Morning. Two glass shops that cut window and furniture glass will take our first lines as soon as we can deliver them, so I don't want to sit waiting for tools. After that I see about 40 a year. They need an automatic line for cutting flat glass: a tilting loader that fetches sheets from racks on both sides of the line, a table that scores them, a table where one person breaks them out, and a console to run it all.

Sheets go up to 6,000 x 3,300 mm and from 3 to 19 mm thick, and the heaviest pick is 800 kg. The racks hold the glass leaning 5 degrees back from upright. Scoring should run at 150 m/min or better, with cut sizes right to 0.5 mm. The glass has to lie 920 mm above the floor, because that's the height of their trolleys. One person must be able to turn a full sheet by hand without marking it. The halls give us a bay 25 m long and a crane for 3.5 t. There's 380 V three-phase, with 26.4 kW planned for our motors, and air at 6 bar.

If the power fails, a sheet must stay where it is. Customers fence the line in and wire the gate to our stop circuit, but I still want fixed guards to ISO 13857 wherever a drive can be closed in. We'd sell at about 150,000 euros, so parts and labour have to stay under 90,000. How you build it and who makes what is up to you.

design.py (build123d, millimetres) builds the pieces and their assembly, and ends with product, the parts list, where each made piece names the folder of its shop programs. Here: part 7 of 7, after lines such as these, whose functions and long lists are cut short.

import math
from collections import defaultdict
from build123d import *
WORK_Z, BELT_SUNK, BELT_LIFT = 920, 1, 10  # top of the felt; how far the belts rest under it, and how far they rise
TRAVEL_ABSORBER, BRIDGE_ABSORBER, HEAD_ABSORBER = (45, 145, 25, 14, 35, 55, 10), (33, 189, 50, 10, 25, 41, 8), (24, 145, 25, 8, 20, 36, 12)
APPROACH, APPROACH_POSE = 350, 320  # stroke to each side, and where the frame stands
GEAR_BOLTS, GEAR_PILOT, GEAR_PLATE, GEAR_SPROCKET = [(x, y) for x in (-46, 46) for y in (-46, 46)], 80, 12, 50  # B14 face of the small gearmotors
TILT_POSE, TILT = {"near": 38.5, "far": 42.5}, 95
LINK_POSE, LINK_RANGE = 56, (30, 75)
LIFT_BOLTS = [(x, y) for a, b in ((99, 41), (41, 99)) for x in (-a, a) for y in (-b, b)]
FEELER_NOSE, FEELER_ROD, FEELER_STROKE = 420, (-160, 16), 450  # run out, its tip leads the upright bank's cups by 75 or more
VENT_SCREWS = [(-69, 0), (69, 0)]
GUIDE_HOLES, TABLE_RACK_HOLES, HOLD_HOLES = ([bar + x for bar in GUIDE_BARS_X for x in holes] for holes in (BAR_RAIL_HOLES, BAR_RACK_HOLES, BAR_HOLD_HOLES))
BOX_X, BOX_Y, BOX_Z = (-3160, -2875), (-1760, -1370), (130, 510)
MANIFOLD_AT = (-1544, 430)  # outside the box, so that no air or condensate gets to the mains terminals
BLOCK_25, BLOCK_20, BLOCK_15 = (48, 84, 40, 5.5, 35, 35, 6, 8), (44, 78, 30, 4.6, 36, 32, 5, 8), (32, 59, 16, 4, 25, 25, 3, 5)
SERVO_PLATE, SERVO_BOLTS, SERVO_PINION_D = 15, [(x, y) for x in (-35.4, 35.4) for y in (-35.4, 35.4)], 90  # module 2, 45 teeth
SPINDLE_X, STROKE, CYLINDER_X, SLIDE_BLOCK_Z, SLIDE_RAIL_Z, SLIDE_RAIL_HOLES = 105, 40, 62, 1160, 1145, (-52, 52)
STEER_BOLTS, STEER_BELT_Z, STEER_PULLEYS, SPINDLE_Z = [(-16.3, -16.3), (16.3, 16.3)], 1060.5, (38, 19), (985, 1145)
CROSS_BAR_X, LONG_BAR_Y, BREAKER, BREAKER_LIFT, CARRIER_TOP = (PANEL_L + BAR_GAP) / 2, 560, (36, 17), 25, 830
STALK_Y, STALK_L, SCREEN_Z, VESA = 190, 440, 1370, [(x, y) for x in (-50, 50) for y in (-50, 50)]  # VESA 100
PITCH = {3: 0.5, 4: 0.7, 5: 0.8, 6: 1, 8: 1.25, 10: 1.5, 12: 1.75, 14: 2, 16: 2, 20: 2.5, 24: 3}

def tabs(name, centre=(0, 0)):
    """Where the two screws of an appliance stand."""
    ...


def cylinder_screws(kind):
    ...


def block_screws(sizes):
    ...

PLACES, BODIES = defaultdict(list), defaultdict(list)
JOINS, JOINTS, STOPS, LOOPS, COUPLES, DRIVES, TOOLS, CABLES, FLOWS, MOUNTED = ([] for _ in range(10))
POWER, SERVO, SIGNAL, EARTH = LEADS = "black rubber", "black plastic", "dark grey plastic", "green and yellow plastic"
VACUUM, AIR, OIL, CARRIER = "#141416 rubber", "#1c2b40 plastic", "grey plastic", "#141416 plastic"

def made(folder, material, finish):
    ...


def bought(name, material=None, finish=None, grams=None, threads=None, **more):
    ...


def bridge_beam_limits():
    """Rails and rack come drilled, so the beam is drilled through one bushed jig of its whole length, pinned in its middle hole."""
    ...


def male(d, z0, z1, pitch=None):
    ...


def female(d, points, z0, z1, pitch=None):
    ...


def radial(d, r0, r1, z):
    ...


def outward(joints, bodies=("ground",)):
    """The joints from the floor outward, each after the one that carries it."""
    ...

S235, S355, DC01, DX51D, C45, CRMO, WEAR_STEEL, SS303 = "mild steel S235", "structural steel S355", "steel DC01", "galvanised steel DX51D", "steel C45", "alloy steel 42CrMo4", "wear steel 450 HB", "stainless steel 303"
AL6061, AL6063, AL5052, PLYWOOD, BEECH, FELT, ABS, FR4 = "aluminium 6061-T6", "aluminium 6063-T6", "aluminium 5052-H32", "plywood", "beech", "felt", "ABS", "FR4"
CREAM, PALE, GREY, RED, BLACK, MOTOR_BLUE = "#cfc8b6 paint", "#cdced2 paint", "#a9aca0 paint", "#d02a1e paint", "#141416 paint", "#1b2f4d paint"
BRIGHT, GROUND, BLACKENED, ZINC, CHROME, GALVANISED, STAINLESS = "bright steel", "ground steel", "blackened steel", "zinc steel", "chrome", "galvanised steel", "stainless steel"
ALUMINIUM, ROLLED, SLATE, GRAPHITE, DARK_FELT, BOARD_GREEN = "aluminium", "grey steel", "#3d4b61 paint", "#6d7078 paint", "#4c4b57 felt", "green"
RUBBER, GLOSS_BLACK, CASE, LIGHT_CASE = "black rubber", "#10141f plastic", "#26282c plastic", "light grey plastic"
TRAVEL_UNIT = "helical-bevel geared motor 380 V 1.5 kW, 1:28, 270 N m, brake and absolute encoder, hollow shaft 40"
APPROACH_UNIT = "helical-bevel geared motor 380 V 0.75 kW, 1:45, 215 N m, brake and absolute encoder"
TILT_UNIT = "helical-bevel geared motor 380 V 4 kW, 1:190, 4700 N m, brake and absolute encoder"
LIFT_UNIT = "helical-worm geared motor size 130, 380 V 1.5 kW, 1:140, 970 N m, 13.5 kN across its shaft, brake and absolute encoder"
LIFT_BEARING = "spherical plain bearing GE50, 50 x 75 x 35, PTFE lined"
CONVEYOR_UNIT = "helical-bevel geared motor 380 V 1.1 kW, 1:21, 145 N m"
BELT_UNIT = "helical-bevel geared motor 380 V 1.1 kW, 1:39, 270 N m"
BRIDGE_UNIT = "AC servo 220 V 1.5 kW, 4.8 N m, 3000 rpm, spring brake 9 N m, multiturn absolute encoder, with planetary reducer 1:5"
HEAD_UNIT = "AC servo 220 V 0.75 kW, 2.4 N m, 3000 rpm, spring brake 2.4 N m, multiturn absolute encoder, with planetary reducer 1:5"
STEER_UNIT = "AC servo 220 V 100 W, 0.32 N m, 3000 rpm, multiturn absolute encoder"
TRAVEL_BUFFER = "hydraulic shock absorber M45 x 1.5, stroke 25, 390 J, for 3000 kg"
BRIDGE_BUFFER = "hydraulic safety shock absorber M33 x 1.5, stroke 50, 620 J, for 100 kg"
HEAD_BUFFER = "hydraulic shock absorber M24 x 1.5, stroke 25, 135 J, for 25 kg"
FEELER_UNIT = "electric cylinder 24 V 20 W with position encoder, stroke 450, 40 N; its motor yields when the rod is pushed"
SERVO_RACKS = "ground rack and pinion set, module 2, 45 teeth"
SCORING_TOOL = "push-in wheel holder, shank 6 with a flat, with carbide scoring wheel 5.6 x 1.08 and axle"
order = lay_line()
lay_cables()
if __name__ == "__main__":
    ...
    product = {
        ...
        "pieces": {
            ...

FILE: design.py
            "Arm boss": made("arm_boss", S355, PALE),
            "Link pin": made("link_pin", S355, ZINC),
            "Cup bar": made("cup_bar", S235, RED),
            "Bar extension": made("bar_extension", S235, RED),
            "Upper link": made("upper_link", S235, ZINC),
            "Lower link": made("lower_link", S355, ZINC),
            "Lift shaft": made("lift_shaft", CRMO, BRIGHT),
            "Lift motor plate": made("lift_motor_plate", S355, CREAM),
            "Lift crank": made("lift_crank", C45, BLACKENED),
            "Lift lever": made("lift_lever", S355, BLACKENED),
            "Lift stud": made("lift_stud", CRMO, GROUND),
            "Lift rod": made("lift_rod", S355, ZINC),
            "Cabinet upright": made("cabinet_upright", S235, CREAM),
            "End panel": made("end_panel", S235, PALE),
            "Cabinet shell": made("cabinet_shell", DC01, PALE),
            "Cabinet side": made("cabinet_side", DC01, PALE),
            "Cabinet jamb": made("cabinet_jamb", S235, PALE),
            "Cabinet mullion": made("cabinet_mullion", DC01, PALE),
            "Cabinet plate": made("cabinet_plate", DX51D, GALVANISED),
            "Near door": made("near_door", DC01, RED),
            "Far door": made("far_door", DC01, RED),
            "Hinge pin": made("hinge_pin", S235, PALE),
            "Hinge socket": made("hinge_socket", S235, RED),
            "Leg": made("leg", S235, GREY),
            "Leg plate": made("leg_plate", S235, GREY),
            "Long rail": made("long_rail", S235, GREY),
            "Cross rail": made("cross_rail", S235, GREY),
            "Bed beam": made("bed_beam", S235, GREY),
            "Air beam": made("air_beam", S235, GREY),
            "Air spigot": made("air_spigot", S235, GREY),
            "Side beam": made("side_beam", S235, GREY),
            "Side cap": made("side_cap", S235, GREY),
            "Guide bar": made("guide_bar", C45, BRIGHT),
            "Guide shim": made("guide_shim", S235, ZINC),
            "Table dog": made("table_dog", S235, ZINC),
            "Buffer post": made("buffer_post", S355, GREY),
            "Joist": made("joist", S235, GREY),
            "Apron": made("apron", S235, GREY),
            "Nip guard": made("nip_guard", S235, BLACK),
            "Inner panel": made("inner_panel", PLYWOOD, GRAPHITE),
            "Outer panel": made("outer_panel", PLYWOOD, GRAPHITE),
            "Inner felt": made("inner_felt", FELT, DARK_FELT),
            "Outer felt": made("outer_felt", FELT, DARK_FELT),
            "Blower plate": made("blower_plate", S235, GREY),
            "Lifter bracket": made("lifter_bracket", S235, GREY),
            "Chain tray": made("chain_tray", S235, CREAM),
            "Tray arm": made("tray_arm", S235, CREAM),
            "Belt tie": made("belt_tie", S235, GREY),
            "Bearing arm": made("bearing_arm", S235, GREY),
            "Pulley bearing cap": made("pulley_bearing_cap", S235, CREAM),
            "Take-up plate": made("take_up_plate", S235, CREAM),
            "Take-up jack": made("take_up_jack", S235, CREAM),
            "Belt motor plate": made("belt_motor_plate", S235, GREY),
            "Belt beam": made("belt_beam", S235, GREY),
            "Belt riser": made("belt_riser", S235, GREY),
            "Belt pulley": made("belt_pulley", AL6061, ALUMINIUM),
            "Pulley shaft": made("pulley_shaft", C45, CHROME),
            "Bridge beam": made("bridge_beam", AL6063, SLATE),
            "Bridge cap": made("bridge_cap", AL5052, PALE),
            "Head dog": made("head_dog", S235, ZINC),
            "Head buffer angle": made("head_buffer_angle", S235, BLACK),
            "Chain shelf": made("chain_shelf", AL6063, ALUMINIUM),
            "Pedestal": made("pedestal", AL6061, ALUMINIUM),
            "Truck plate": made("truck_plate", AL6061, ALUMINIUM),
            "Servo plate": made("servo_plate", AL6061, ALUMINIUM),
            "Tow arm": made("tow_arm", S235, BLACK),
            "Head plate": made("head_plate", AL6061, ALUMINIUM),
            "Head top": made("head_top", AL6061, ALUMINIUM),
            "Head cheek": made("head_cheek", AL5052, RED),
            "Head pan": made("head_pan", DC01, RED),
            "Hood": made("hood", ABS, GLOSS_BLACK),
            "Head slide": made("head_slide", AL6061, ALUMINIUM),
            "Spindle housing": made("spindle_housing", AL6061, ALUMINIUM),
            "Bearing cover": made("bearing_cover", AL5052, ALUMINIUM),
            "Bearing spacer": made("bearing_spacer", AL6061, ALUMINIUM),
            "Steering plate": made("steering_plate", AL5052, ALUMINIUM),
            "Spindle": made("spindle", SS303, STAINLESS),
            "Head board": made("head_board", FR4, BOARD_GREEN),
            "Breakout leg": made("breakout_leg", S235, GREY),
            "Breakout end rail": made("breakout_end_rail", S235, GREY),
            "Breakout middle rail": made("breakout_middle_rail", S235, GREY),
            "Breakout cross rail": made("breakout_cross_rail", S235, GREY),
            "Bearer": made("bearer", S235, GREY),
            "Air bearer": made("air_bearer", S235, GREY),
            "Side skirt": made("side_skirt", S235, PALE),
            "End skirt": made("end_skirt", S235, PALE),
            "Skirt cap": made("skirt_cap", S235, PALE),
            "Skirt joint": made("skirt_joint", S235, PALE),
            "Breakout joist": made("breakout_joist", S235, GREY),
            "Breakout panel": made("breakout_panel", PLYWOOD, GRAPHITE),
            "Wide panel": made("wide_panel", PLYWOOD, GRAPHITE),
            "Breakout felt": made("breakout_felt", FELT, DARK_FELT),
            "Wide felt": made("wide_felt", FELT, DARK_FELT),
            "Cross bar": made("cross_bar", BEECH, BLACK),
            "Long bar": made("long_bar", BEECH, BLACK),
            "Cross carrier": made("cross_carrier", S235, GREY),
            "Long carrier": made("long_carrier", S235, GREY),
            "Breaker bracket": made("breaker_bracket", S235, PALE),
            "Rod pad": made("rod_pad", S235, GREY),
            "Bar riser": made("bar_riser", S235, GREY),
            "Console floor": made("console_floor", S235, BLACK),
            "Console plinth": made("console_plinth", DC01, BLACK),
            "Console shell": made("console_shell", DC01, RED),
            "Console back": made("console_back", DC01, RED),
            "Console jamb": made("console_jamb", S235, RED),
            "Console top": made("console_top", S235, RED),
            "Console plate": made("console_plate", DX51D, GALVANISED),
            "Console door": made("console_door", DC01, RED),
            "Desk": made("desk", DC01, RED),
            "Screen stalk": made("screen_stalk", S235, RED),
            "Screen bracket": made("screen_bracket", S235, RED),
            "Floor rail": bought("light rail 12 kg/m, 6150 long in four lengths, drilled for anchors", "steel", BLACK, 75000),
            "Travel absorber": bought(TRAVEL_BUFFER, "steel", BLACKENED, 1130, male(45, -TRAVEL_ABSORBER[2] - 12, -TRAVEL_ABSORBER[1], 1.5)),
            "Travel absorber button": bought(TRAVEL_BUFFER, "TPU", "red plastic", 16),
            "Travel absorber nut": bought("lock nut M45 x 1.5 for shock absorbers", "steel", BLACKENED, 70, female(45, [(0, 0)], 0, TRAVEL_ABSORBER[6], 1.5)),
            "Axle bearing": bought("flanged bearing unit UCF208", "cast iron", "#1c2b26 paint", 1620),
            "Axle bearing ring": bought("flanged bearing unit UCF208", "bearing steel", BRIGHT, 280, radial(8, 20, 25.9, 43.8)),
            "Shaft bearing": bought("pillow block UCP205", "cast iron", "#55606b paint", 715),
            "Shaft bearing ring": bought("pillow block UCP205", "bearing steel", BRIGHT, 86, radial(6, 12.5, 16.85, 16.2)),
            "Pulley bearing": bought("pillow block UCP207", "cast iron", "#55606b paint", 1380),
            "Pulley bearing ring": bought("pillow block UCP207", "bearing steel", BRIGHT, 220, radial(8, 17.5, 23.4, 19)),
            "Crank bearing": bought("pillow block UCP216", "cast iron", "#55606b paint", 7600),
            "Crank bearing ring": bought("pillow block UCP216", "bearing steel", BRIGHT, 1700, radial(12, 40, 50, 39.4)),
            "Travel gearmotor": bought(TRAVEL_UNIT, "cast iron", MOTOR_BLUE, 34000, female(10, GEAR_BOLTS, 0, -18)),
            "Travel sleeve": bought(TRAVEL_UNIT, "steel", BRIGHT, 1800),
            "Approach gearmotor": bought(APPROACH_UNIT, "cast iron", MOTOR_BLUE, 28000, female(10, GEAR_BOLTS, 0, -18)),
            "Approach output": bought(APPROACH_UNIT, "steel", BRIGHT, 3400),
            "Conveyor gearmotor": bought(CONVEYOR_UNIT, "cast iron", MOTOR_BLUE, 27000, female(10, GEAR_BOLTS, 0, -18)),
            "Conveyor output": bought(CONVEYOR_UNIT, "steel", BRIGHT, 3400),
            "Lift gearmotor": bought(LIFT_UNIT, "cast iron", MOTOR_BLUE, 66000, female(12, LIFT_BOLTS, 0, -20)),
            "Lift output": bought(LIFT_UNIT, "steel", BRIGHT, 6400),
            "Belt gearmotor": bought(BELT_UNIT, "cast iron", MOTOR_BLUE, 27000, female(10, GEAR_BOLTS, 0, -18)),
            "Belt output": bought(BELT_UNIT, "steel", BRIGHT, 3400),
            "Tilt gearmotor": bought(TILT_UNIT, "cast iron", MOTOR_BLUE, 175000),
            "Tilt output": bought(TILT_UNIT, "steel", BRIGHT, 13000),
            "Tilt pinion": bought("sprocket 32B-1, 11 teeth, bore 70, keyway 20", "steel C45", BLACKENED, 6000, radial(10, 35, 55, 45)),
            "Tilt wheel": bought("sprocket 32B-1, 35 teeth, bore 120", "steel C45", BLACKENED, 70000),
            "Clamp bush": bought("keyless clamp bush 80 x 120 x 50, 9 kN m", "steel", BLACKENED, 2600),
            "Near tilt chain": bought("roller chain 32B-1, 70 pitches", "steel", BLACKENED, 35000),
            "Far tilt chain": bought("roller chain 32B-1, simplex, 70 pitches", "steel", BLACKENED, 35000),
            "Sprocket": bought("sprocket 08B-1, 19 teeth, with keyless clamp bush 25, 380 N m", "steel C45", BRIGHT, 610),
            "Motor sprocket": bought("sprocket 08B-1, 19 teeth, bore 35, keyway 10", "steel C45", BRIGHT, 490, radial(6, 17.5, 30, 14)),
            "Belt motor sprocket": bought("sprocket 08B-1, 34 teeth, bore 35, keyway 10", "steel C45", BRIGHT, 1060, radial(6, 17.5, 30, 14)),
            "Belt sprocket": bought("sprocket 08B-1, 34 teeth, with keyless clamp bush 35, 750 N m", "steel C45", BRIGHT, 1550),
            "Belt chain": bought("roller chain 08B-1, 84 pitches", "steel", BLACKENED, 750),
            "Chain": bought("roller chain 08B-1, 93 pitches", "steel", BLACKENED, 830),
            "Long chain": bought("roller chain 08B-1, 101 pitches", "steel", BLACKENED, 900),
            "Middle chain": bought("roller chain 08B-1, 59 pitches", "steel", BLACKENED, 520),
            "Drive chain": bought("roller chain 08B-1, 69 pitches", "steel", BLACKENED, 610),
            "Conveyor wheel": bought("glass conveyor wheel 120 x 24, rubber tread on a nylon hub, bore 25", "PA6", "#16283c plastic", 330, radial(8, 12.5, 24, 21)),
            "Roller stud": bought("flanged track roller 72, sealed, eccentric stud M24 that sets it by 1.5 each way", "bearing steel", BLACKENED, 370, male(24, -20, -36, 1.5)),
            "Track roller": bought("flanged track roller 72, sealed, eccentric stud M24 that sets it by 1.5 each way", "bearing steel", BLACKENED, 720),
            "Roller nut": bought("thin nut M24 x 1.5", "steel", BLACKENED, 60, female(24, [(0, 0)], 0, 12, 1.5)),
            "Approach rack": bought("rack and pinion set, module 4, 24 teeth, 900 long", "steel C45", BLACKENED, 9300),
            "Approach pinion": bought("rack and pinion set, module 4, 24 teeth, 900 long", "steel C45", BLACKENED, 1900, radial(6, 17.5, 30, 27)),
            "Wheel pin": bought("spring pin ISO 8752 10 x 80", "spring steel", BLACKENED, 32),
            "Pulley pin": bought("spring pin ISO 8752 8 x 60", "spring steel", BLACKENED, 14),
            "Sleeve pin": bought("spring pin ISO 8752 10 x 55", "spring steel", BLACKENED, 22),
            "Link cross pin": bought("spring pin ISO 8752 6 x 75", "spring steel", BLACKENED, 11),
            "Lever pin": made("lever_pin", CRMO, BRIGHT),
            "Link bush": bought("wrapped bush 20 x 23 x 12, PTFE lined", "bronze", "bronze", 10),
            "Lift bush": bought("wrapped bush 25 x 28 x 20, PTFE lined", "bronze", "bronze", 20),
            "Rod bush": bought("wrapped bush 40 x 44 x 40, PTFE lined", "bronze", "bronze", 85),
            "Lift bearing": bought(LIFT_BEARING, "bearing steel", BLACKENED, 290),
            "Lift bearing ring": bought(LIFT_BEARING, "bearing steel", BRIGHT, 270),
            "Pivot bush": bought("wrapped bush 60 x 65 x 40, PTFE lined", "bronze", "bronze", 160),
            "Circlip 12": bought("shaft circlip DIN 471 12 x 1", "spring steel", BLACKENED, 1),
            "Circlip 20": bought("shaft circlip DIN 471 20 x 1.2", "spring steel", BLACKENED, 2),
            "Circlip 25": bought("shaft circlip DIN 471 25 x 1.2", "spring steel", BLACKENED, 2),
            "Circlip 40": bought("shaft circlip DIN 471 40 x 1.75", "spring steel", BLACKENED, 8),
            "Circlip 60": bought("shaft circlip DIN 471 60 x 2", "spring steel", BLACKENED, 16),
            "Suction cup": bought("flat ribbed suction cup 200, nitrile on an aluminium plate, M20, 2100 N at -75 kPa", "aluminium", "#1a2c44 rubber", 850, female(20, [(0, 0)], 55, 82)),
            "Cup stem": bought("sprung hollow cup holder M36 with touch valve and hose tee", "steel", ZINC, 620, male(36, 0, -22, 1.5) + male(20, 55, 83)),
            "Cup nut": bought("thin nut M36 x 1.5", "steel", ZINC, 150, female(36, [(0, 0)], 0, 12, 1.5)),
            "Cup washer": bought("shim washer 37 x 66 x 4", "steel", ZINC, 73),
            "Lock nut": bought("self-locking nut M8", "steel", ZINC, 5, female(8, [(0, 0)], 0, 8)),
            "Tee plug": bought("blanking plug for a 10 mm push-in fitting", "POM", "black plastic", 2),
            "Arm valve": bought("3/2 vacuum solenoid valve 24 V 5 W, open without power, with check valve and a vacuum switch at its outlet, on IO-Link; sealed stem M12, push-in port 10", "aluminium", CASE, 300, male(12, 0, -10)),
            "Hose tail": bought("vacuum check valve M24 with bonded seal, hose tail and clip, for 25 mm hose", "brass", "nickel", 150, male(24, 0, -10)),
            "Glass switch": bought("plunger limit switch 24 V, glass contact", "zinc", "black plastic", 160),
            "Rack sensor": bought(FEELER_UNIT, "steel", PALE, 1500),
            "Rack sensor rod": bought(FEELER_UNIT, "aluminium", ALUMINIUM, 320, male(10, FEELER_NOSE, FEELER_NOSE + 16)),
            "Rack sensor tip": bought("nylon contact knob 44 x 40, M10", "PA6", "red plastic", 60, female(10, [(0, 0)], FEELER_NOSE, FEELER_NOSE + 20)),
            "Travel sensor": bought("laser distance sensor 24 V, to 2.5 m", "plastic", CASE, 30),
            "Vacuum pump": bought("rotary vane vacuum pump 40 m3/h, 380 V 1.1 kW", "cast iron", "grey paint", 38000),
            "Vacuum tank": bought("vacuum reservoir 16 l with filter, a check valve on each outlet and a 24 V vacuum switch", "steel", CREAM, 11000),
            "Cabinet spacer": bought("spacer sleeve 20 x 11 x 15", "steel", ZINC, 25),
            "Console spacer": bought("spacer sleeve 14 x 6.4 x 15", "steel", ZINC, 14),
            "DIN rail": bought("top-hat rail EN 60715 35 x 7.5", "steel", ZINC, 170),
            "Branch rail": bought("top-hat rail EN 60715 35 x 7.5, 440 long", "steel", ZINC, 135),
            "Tilt inverter": bought("inverter 380 V 4 kW 9.5 A, with brake chopper, safe torque off, brake output and encoder input", "plastic", CASE, 2600),
            "Inverter": bought("inverter 380 V 1.5 kW 4.2 A, with safe torque off, brake output and encoder input", "plastic", CASE, 1400),
            "Servo drive": bought("EtherCAT servo drive 220 V, to 1.5 kW, 25 A peak, with braking resistor, quick stop input, brake output and safe torque off", "plastic", CASE, 1600),
            "Brake resistor": bought("braking resistor 100 ohm 400 W with thermal switch", "aluminium", ALUMINIUM, 1200),
            "Industrial PC": bought("fanless industrial PC 24 V 60 W", "aluminium", CASE, 2800),
            "Breaker": bought("three-pole circuit breaker and main switch 380 V 63 A", "plastic", LIGHT_CASE, 380),
            "Fuses": bought("three-pole fuse holder 380 V with gR fuses 32 A", "plastic", LIGHT_CASE, 200),
            "Branch breaker": bought("three-pole circuit breaker 380 V C10, 10 A", "plastic", LIGHT_CASE, 330),
            "Large branch breaker": bought("three-pole circuit breaker 380 V C16, 16 A", "plastic", LIGHT_CASE, 330),
            "Pump starter": bought("motor starter 380 V with breaker and overload relay set to 2.7 A, coil 24 V", "plastic", LIGHT_CASE, 800),
            "Blower starter": bought("motor starter 380 V with breaker and overload relay set to 6.5 A, coil 24 V", "plastic", LIGHT_CASE, 800),
            "Contactor": bought("contactor 380 V 38 A, coil 24 V", "plastic", LIGHT_CASE, 450),
            "Power supply": bought("rail power supply 24 V 10 A, fused and short-circuit proof", "aluminium", ALUMINIUM, 1000),
            "Safety relay": bought("two-channel safety relay 24 V, with instant contacts and contacts delayed by 0.4 s", "plastic", "yellow plastic", 190),
            "PLC": bought("PLC 24 V, 24 inputs, 16 outputs, IO-Link, field bus to the inverters", "plastic", LIGHT_CASE, 550),
            "Motion controller": bought("EtherCAT motion controller 24 V, with inputs, outputs and an analogue output 0 to 10 V", "plastic", LIGHT_CASE, 600),
            "Terminals": bought("rail terminal blocks 16 mm2, with earth terminal", "plastic", LIGHT_CASE, 250),
            "Earth lug": bought("DIN 46234 ring lug 5 - 6", "copper", "nickel", 3),
            "Toothed washer": bought("DIN 6798 toothed lock washer 5.3", "spring steel", ZINC, 0.3),
            "Safety washer": bought("serrated safety washer S14", "spring steel", BLACKENED, 1.8),
            "Weld nut": bought("piloted weld nut M5 with round flange", "steel", BRIGHT, 4, female(5, [(0, 0)], -0.7, 4)),
            "Earth stud": bought("weld-on earth stud M6 with ring lug, toothed washer and nut", "steel", ZINC, 12),
            "Grommet": bought("open rubber grommet for a 30 mm hole", "EPDM", RUBBER, 3),
            "Blanking plug": bought("closed rubber grommet for a 30 mm hole", "EPDM", RUBBER, 7),
            "Near cable entry": bought("split cable entry 220 x 50, IP54, with strain-relief grommets, as fitted out for the near window", "EPDM", RUBBER, 170),
            "Far cable entry": bought("split cable entry 220 x 50, IP54, with strain-relief grommets, as fitted out for the far window", "EPDM", RUBBER, 170),
            "Console cable entry": bought("split cable entry 220 x 50, IP54, with strain-relief grommets, as fitted out for the console", "EPDM", RUBBER, 170),
            "Vent": bought("filter fan 150 with louvred grille, 24 V 5 W", "plastic", LIGHT_CASE, 420, female(4, VENT_SCREWS, 0, -7)),
            "Lock housing": bought("quarter-turn cabinet lock M22 with handle", "zinc", "black plastic", 70, male(22, 0, 14, 1.5)),
            "Lock handle": bought("quarter-turn cabinet lock M22 with handle", "zinc", "black plastic", 50, female(6, [(0, 0)], 17, 5)),
            "Lock tongue": bought("cam tongue 42 for a cabinet lock", "steel", ZINC, 22),
            "Cranked tongue": bought("cam tongue 42 for a cabinet lock, cranked 2", "steel", ZINC, 26),
            "Panel nut": bought("panel nut M22 x 1.5", "steel", ZINC, 10, female(22, [(0, 0)], 0, 5, 1.5)),
            "Stop button": bought("mushroom emergency stop M22 with yellow collar, two channels, 24 V", "pa6", "yellow plastic", 40, male(22, 0, -13, 1.5)),
            "Stop button head": bought("mushroom emergency stop M22 with yellow collar, two channels, 24 V", "pa6", "red plastic", 12),
            "Levelling foot": bought("machine foot M20 x 175, steel base 110, 2000 kg", "steel", BLACKENED, 1400, male(20, 40, 215)),
            "Foot nut": bought("ISO4035 M20"),
            "Washer M8": bought("ISO7089 M8"),
            "Washer M14": bought("ISO7089 M14"),
            "Washer M20": bought("large washer ISO 7093, 22 x 60 x 4", "steel", ZINC, 77),
            "Nut M14": bought("ISO4032 M14"),
            "Nut M20": bought("ISO4032 M20"),
            "Joist plug": bought("tube plug 80 x 40 x 3", "LDPE", "black plastic", 20),
            "Blower": bought("side channel blower 380 V 3 kW, G2 ports, with silencer", "aluminium", "#3d5568 paint", 38000),

            "Valve island": bought("valve island, three 5/2 solenoid valves 24 V 3 W, with pressure switch", "aluminium", ALUMINIUM, 900),
            "Belt cylinder": bought("ISO 21287 double-acting air cylinder, bore 63, stroke 10", "aluminium", ALUMINIUM, 690, female(8, cylinder_screws("Belt"), 0, 16)),
            "Belt piston": bought("ISO 21287 double-acting air cylinder, bore 63, stroke 10", "stainless steel", STAINLESS, 150, female(10, [(0, 0)], 67, 51)),
            "Breaker cylinder": bought("ISO 21287 double-acting air cylinder, bore 100, stroke 25", "aluminium", ALUMINIUM, 2150, female(10, cylinder_screws("Breaker"), 0, 16)),
            "Breaker piston": bought("ISO 21287 double-acting air cylinder, bore 100, stroke 25", "stainless steel", STAINLESS, 620, female(12, [(0, 0)], 102, 86)),
            "Table belt": bought("PU flat belt 50 x 3 with a fabric back, spliced endless", "TPU", "#24232a rubber", 2600),
            "Pulley lagging": bought("crowned rubber lagging strip 52 x 4, for cold bonding", "rubber", RUBBER, 160),
            "Slide strip": bought("phenolic slider-bed strip 42 x 3", "bakelite", "black plastic", 1050),
            "Floor chain fixed end": bought("fixed bracket with strain relief, sold with its energy chain 75 x 30, R245, 3800 long, to lie on its side", "PA6", CARRIER, 50),
            "Floor chain moving end": bought("moving bracket with strain relief, of the energy chain 75 x 30, R245", "PA6", CARRIER, 50),
            "Table chain fixed end": bought("fixed bracket with strain relief, sold with its energy chain 100 x 48, R170, 4300 long", "PA6", CARRIER, 110),
            "Table chain moving end": bought("moving bracket with strain relief, of the energy chain 100 x 48, R170", "PA6", CARRIER, 110),
            "Bridge chain fixed end": bought("fixed bracket with strain relief, sold with its energy chain 60 x 24, R80, 2900 long", "PA6", CARRIER, 50),
            "Bridge chain moving end": bought("moving flange with strain relief, of the energy chain 60 x 24, R80", "PA6", CARRIER, 30),
            "Table rail": bought("profile rail and carriage 25, 6900 long, two blocks", "bearing steel", GROUND, 22100),
            "Table block": bought("profile rail and carriage 25, 6900 long, two blocks", "bearing steel", GROUND, 510, female(6, block_screws(BLOCK_25), 40, 32)),
            "Bridge rail": bought("profile rail and carriage 20, 4200 long, two blocks", "bearing steel", GROUND, 9300),
            "Bridge block": bought("profile rail and carriage 20, 4200 long, two blocks", "bearing steel", GROUND, 300, female(5, block_screws(BLOCK_20), 30, 22)),
            "Slide rail": bought("profile rail and carriage miniature 15, long, 124 long", "bearing steel", GROUND, 130),
            "Slide block": bought("profile rail and carriage miniature 15, long, 124 long", "bearing steel", GROUND, 92, female(3, block_screws(BLOCK_15), 16, 11)),
            "Head absorber": bought(HEAD_BUFFER, "steel", BLACKENED, 290, male(24, -HEAD_ABSORBER[2] - 12, -HEAD_ABSORBER[1], 1.5)),
            "Head absorber button": bought(HEAD_BUFFER, "TPU", "red plastic", 5),
            "Head absorber nut": bought("lock nut M24 x 1.5 for shock absorbers", "steel", BLACKENED, 60, female(24, [(0, 0)], 0, HEAD_ABSORBER[6], 1.5)),
            "Bridge absorber": bought(BRIDGE_BUFFER, "steel", BLACKENED, 750, male(33, -BRIDGE_ABSORBER[2] - 12, -BRIDGE_ABSORBER[1], 1.5)),
            "Bridge absorber button": bought(BRIDGE_BUFFER, "TPU", "red plastic", 8),
            "Bridge absorber nut": bought("lock nut M33 x 1.5 for shock absorbers", "steel", BLACKENED, 35, female(33, [(0, 0)], 0, BRIDGE_ABSORBER[6], 1.5)),
            "Table rack": bought(SERVO_RACKS, "steel C45", GROUND, 28000, [{"male": False, "d": 6, "pitch": PITCH[6], "from": [x, 22, 12], "to": [x, 9, 12]} for x in TABLE_RACK_HOLES]),
            "Bridge rack": bought(SERVO_RACKS, "steel C45", GROUND, 17000),
            "Servo pinion": bought(SERVO_RACKS, "steel C45", GROUND, 1300, radial(6, 10, 22.5, 30)),
            "Bridge servo": bought(BRIDGE_UNIT, "aluminium", CASE, 12000, female(6, SERVO_BOLTS, 0, -12)),
            "Bridge output": bought(BRIDGE_UNIT, "steel", BRIGHT, 260),
            "Head servo": bought(HEAD_UNIT, "aluminium", CASE, 6300, female(6, SERVO_BOLTS, 0, -12)),
            "Head output": bought(HEAD_UNIT, "steel", BRIGHT, 260),
            "Home switch": bought("inductive home and overtravel switch 24 V", "plastic", "yellow plastic", 40),
            "Oil tank": bought("pressure tank for cutting oil, 2 l, with 1 bar regulator", "HDPE", "white plastic", 2200),
            "Side box": bought("junction box with mains terminals and main switch 380 V 63 A, and stop button 24 V", "steel", "#9aa8a6 paint", 9000, [{"male": False, "d": 5, "pitch": PITCH[5], "from": [BOX_X[0], y, z], "to": [BOX_X[0] + 10, y, z]} for y, z in tabs("Air manifold", MANIFOLD_AT)]),
            "Air manifold": bought("air distribution block with four push-in fittings", "aluminium", ALUMINIUM, 300),
            "Head cylinder": bought("low-friction compact air cylinder 25 x 40, outside thread M6", "aluminium", ALUMINIUM, 210),
            "Head piston": bought("low-friction compact air cylinder 25 x 40, outside thread M6", "stainless steel", STAINLESS, 60, male(6, -20, -31)),
            "Head valves": bought("valve block 24 V 6 W: pressure regulator with its own amplifier and a 0 to 10 V set point, lift valve and oil valve", "aluminium", ALUMINIUM, 380),
            "Edge sensor": bought("optical glass edge sensor 24 V", "plastic", CASE, 40),
            "Steering servo": bought(STEER_UNIT, "aluminium", CASE, 450, female(4, STEER_BOLTS, 0, -8)),
            "Steering output": bought(STEER_UNIT, "steel", BRIGHT, 30),
            "Spindle pulley": bought("timing pulley HTD 3M, 40 teeth, 9 mm belt, bore 12", "aluminium", ALUMINIUM, 45, radial(4, 6, 13, 11.5)),
            "Steering pulley": bought("timing pulley HTD 3M, 20 teeth, 9 mm belt, bore 8", "aluminium", ALUMINIUM, 14, radial(4, 4, 10, 11.5)),
            "Steering belt": bought("timing belt HTD 210-3M-9", "rubber", RUBBER, 5),
            "Spindle bearing outer": bought("BEARING 6001"),
            "Spindle bearing inner": bought("BEARING 6001"),
            "Wheel holder": bought(SCORING_TOOL, "steel", BRIGHT, 12),
            "Scoring wheel": bought(SCORING_TOOL, "carbide", "grey steel", 0.3),
            "Oil union": bought("rotary push-in fitting M6 for 4 mm hose, with ball bearing and oil seals, 1500 rpm", "brass", "nickel", 15, male(6, 0, -5)),
            "Hood nut": bought("flanged bonding nut M5", "brass", "brass", 5, female(5, [(0, 0)], 0, 7)),
            "Board standoff": bought("hexagon standoff M3 x 10, male and female", "brass", "brass", 2, male(3, 0, -6) + female(3, [(0, 0)], 10, 4)),
            "Pedal": bought("pedal switch 24 V, momentary, with guard hood", "steel", CASE, 900),
            "Stop box": bought("mushroom emergency stop in a yellow box, two channels, 24 V", "pa6", "yellow plastic", 180),
            "Stop box head": bought("mushroom emergency stop in a yellow box, two channels, 24 V", "pa6", "red plastic", 12),
            "Air unit": bought("air service unit G3/8: filter, regulator with gauge, lubricator", "aluminium", "#2b2b2e plastic", 1300),
            "Dump valve": bought("monitored 3/2 safety exhaust valve G3/8 24 V 3 W, with soft start, vented without power", "aluminium", ALUMINIUM, 600),
            "Keyboard": bought("industrial keyboard tray with trackball, USB 5 V", "steel", "#23302f plastic", 4500),
            "Screen": bought("panel monitor 24 V 30 W, VESA 100", "plastic", "white plastic", 5500, female(4, VESA, 0, 8)),
            "Lamp pole": bought("signal tower 24 V 5 W on a pole, M22", "aluminium", RED, 300, male(22, 0, -13, 1.5)),
            "Signal lamp": bought("signal tower 24 V 5 W on a pole, M22", "PC", "#2ee6a0 plastic", 350),
            "Bolt M10x25": bought("ISO4017 M10x25"),
            "Bolt M10x40": bought("ISO4017 M10x40"),
            "Bolt M10x100": bought("ISO4017 M10x100"),
            "Bolt M12x35": bought("ISO4017 M12x35"),
            "Bolt M14x30": bought("ISO4017 M14x30"),
            "Bolt M14x40": bought("ISO4017 M14x40"),
            "Bolt M14x45": bought("ISO4017 M14x45"),
            "Bolt M16x80": bought("ISO4017 M16x80"),
            "Bolt M20x50": bought("ISO4017 M20x50"),
            "Bolt M20x70": bought("ISO4017 M20x70"),
            "Flange bolt M6x12": bought("hex flange bolt M6 x 12, class 8.8, zinc plated, DIN 6921, with thread lock patch", "steel, class 8.8", ZINC, 7.5, male(6, -2, -12)),
            "Button screw M4x8": bought("ISO7380 M4x8"),
            "Button screw M5x10": bought("ISO7380 M5x10"),
            "Button screw M5x16": bought("ISO7380 M5x16"),
            "Button screw M8x20": bought("ISO7380 M8x20"),
            "Cap screw M3x6": bought("ISO4762 M3x6"),
            "Cap screw M3x12": bought("ISO4762 M3x12"),
            "Cap screw M3x16": bought("ISO4762 M3x16"),
            "Cap screw M4x10": bought("ISO4762 M4x10"),
            "Cap screw M4x12": bought("ISO4762 M4x12"),
            "Cap screw M4x90": bought("ISO4762 M4x90"),
            "Cap screw M5x10": bought("ISO4762 M5x10"),
            "Cap screw M5x16": bought("ISO4762 M5x16"),
            "Cap screw M5x20": bought("ISO4762 M5x20"),
            "Cap screw M5x25": bought("ISO4762 M5x25"),
            "Cap screw M6x20": bought("ISO4762 M6x20"),
            "Cap screw M6x25": bought("ISO4762 M6x25"),
            "Cap screw M6x30": bought("ISO4762 M6x30"),
            "Cap screw M8x20": bought("ISO4762 M8x20"),
            "Cap screw M8x30": bought("ISO4762 M8x30"),
            "Cap screw M8x45": bought("ISO4762 M8x45"),
            "Cap screw M8x120": bought("ISO4762 M8x120"),
            "Cap screw M10x16": bought("ISO4762 M10x16"),
            "Cap screw M12x25": bought("ISO4762 M12x25"),
            "Countersunk screw M5x25": bought("ISO10642 M5x25"),
            "Set screw M4x6": bought("ISO4026 M4x6"),
            "Set screw M6x6": bought("ISO4026 M6x6"),
            "Set screw M6x12": bought("ISO4026 M6x12"),
            "Set screw M8x8": bought("ISO4026 M8x8"),
            "Set screw M8x12": bought("ISO4026 M8x12"),
            "Set screw M10x20": bought("ISO4026 M10x20"),
            "Set screw M12x12": bought("ISO4026 M12x12"),
        },
        "bodies": BODIES,
        # Screws and set screws without a lock washer or lock nut go in with medium thread locker
        "joins": JOINS,
        # Each tilt chain runs in a closed case, and guards close the frame's sides at the cranks. The arms, the cranks and rods that rise with them, and the
        #   two inner conveyor chains are open from above: the line works behind the site's fence, whose gate goes to the safety relays
        "joints": outward(JOINTS),
        "stops": STOPS,
        "loops": LOOPS,
        "couples": COUPLES,
        "drives": DRIVES,
        "tools": TOOLS,
        # Rails: 380 V 3-phase 63 A from the main switch in the side box to the console's breaker, and by the floor's energy chain to the loader's; behind
        #   each breaker, 32 A fuses and the contactor, then a breaker for each drive: 16 A for a tilt inverter, 10 A for the others, by 8 mm cables of
        #   1.5 mm2; the servo drives take 220 V from a phase and neutral; 24 V 10 A from a fused rail supply in each cabinet; air at 6 bar from the
        #   console's service unit, through the dump valve and the manifold.
        # Vacuum at -75 kPa: pump, tank, hose, a check valve on each bank's beam, and on each arm a valve that stays open if the power fails, with its
        #   own check valve and a vacuum switch on the cups' side. The PLC lifts only when every arm in use reads -60 kPa, and shuts an arm that leaks.
        # Loader: each tilt motor (8.5 A) on a 4 kW inverter with its braking resistor, by a 14 mm hybrid cable with cores for its brake and encoder; travel (3.6 A), approach (2 A) and
        #   both lifts (3.6 A) likewise on 1.5 kW inverters by 11 mm cables; conveyor (2.7 A, no brake) on its inverter, 11 mm; pump (2.7 A) on its starter,
        #   9 mm; glass switches, travel sensor and the tank's vacuum switch on PLC inputs, 4 to 6 mm; each rack feeler (0.8 A) on two outputs and a counter,
        #   5 mm; the twelve arm valves with their vacuum switches on the PLC, 5 mm; door fans on 24 V, 4 mm.
        # Console, through the side box and the carriers: bridge servos (7.5 A, 22 A peak), 12 mm, head servo (4 A), 10 mm, and steering servo (1 A), 8 mm,
        #   each on its drive with its encoder and brake in the same cable; belt motor (2.7 A) on the inverter; blowers (6.5 A) on their starters, 11 mm;
        #   the trucks' home switches, 4 mm, valve islands with pedals, 8 mm, and the head board, 7 mm, on the motion controller, whose analogue output
        #   sets the scoring pressure; the board serves the three valves, the edge sensor and the head's home switch; screen and keyboard on the PC; fans on 24 V.
        # Stop: the loader's two buttons, 5 mm, on its safety relay; the buttons on console and side box and the four under the breakout table, 6 mm, on
        #   the console's; an 8 mm cable runs from relay to relay through the side box, so that any button stops the whole line. At once, the dump valve
        #   vents all cylinders and every drive ramps down (the bridge in 0.19 s and 0.27 m); 0.4 s later the contactors and safe torque off open and the
        #   brakes fall in, while the pump runs on. If the mains fail, the spring brakes alone stop the bridge in 0.4 m and the head in 0.35 m.
        # Earth: a screw of its own in each mounting plate, a stud in each cabinet and door, and a core in each motor's cable for the frame that carries it.
        "cables": sorted(CABLES, key=lambda run: run["finish"] not in LEADS),  # leads first, then hoses
        "order": order,
        "stands": False,  # rails and travel stops are anchored; tables and console only stand on their feet
        "mounted": MOUNTED,
        "show": [
            {"move": {"far tilt": -TILT_POSE["far"], "far lift": LINK_RANGE[0] - LINK_POSE, "near tilt": TILT - TILT_POSE["near"], "near lift": LINK_RANGE[1] - LINK_POSE, "travel": 1500}, "seconds": 1.5},
            {"move": {"near feeler": FEELER_STROKE}, "seconds": 0.3},
            {"move": {"approach": -APPROACH - APPROACH_POSE}, "seconds": 0.6},
            {"move": {"near feeler": 0}, "seconds": 0.2},
            {"move": {"near tilt": TILT - TILT_POSE["near"], "near lift": 0}, "seconds": 0.4},
            {"move": {"approach": -APPROACH_POSE, "near tilt": -TILT_POSE["near"], "near lift": 0, "travel": 0}, "seconds": 1.6},
            {"move": {"near tilt": -TILT_POSE["near"], "near lift": LINK_RANGE[0] - LINK_POSE, "belt lift": BELT_LIFT}, "seconds": 0.4},
            {"move": {"conveyor": 720, "belts": 390}, "seconds": 0.8},
            {"move": {"belt lift": 0, "bridge": 3050, "head": 400}, "seconds": 1},
            {"move": {"stroke": STROKE - 6, "steering": 90}, "seconds": 0.3},
            {"move": {"head": 3300}, "seconds": 0.8},
            {"move": {"steering": 180}, "seconds": 0.2},
            {"move": {"bridge": -250}, "seconds": 1},
            {"move": {"stroke": 0, "first bar": BREAKER_LIFT, "second bar": BREAKER_LIFT, "long bar": BREAKER_LIFT}, "seconds": 0.5},
        ],
        "tolerances": {"Bridge beam": bridge_beam_limits()},
        "spec": {"grams": 9_200_000, "volts": 380, "watts": 26_400, "flows": FLOWS},
    }
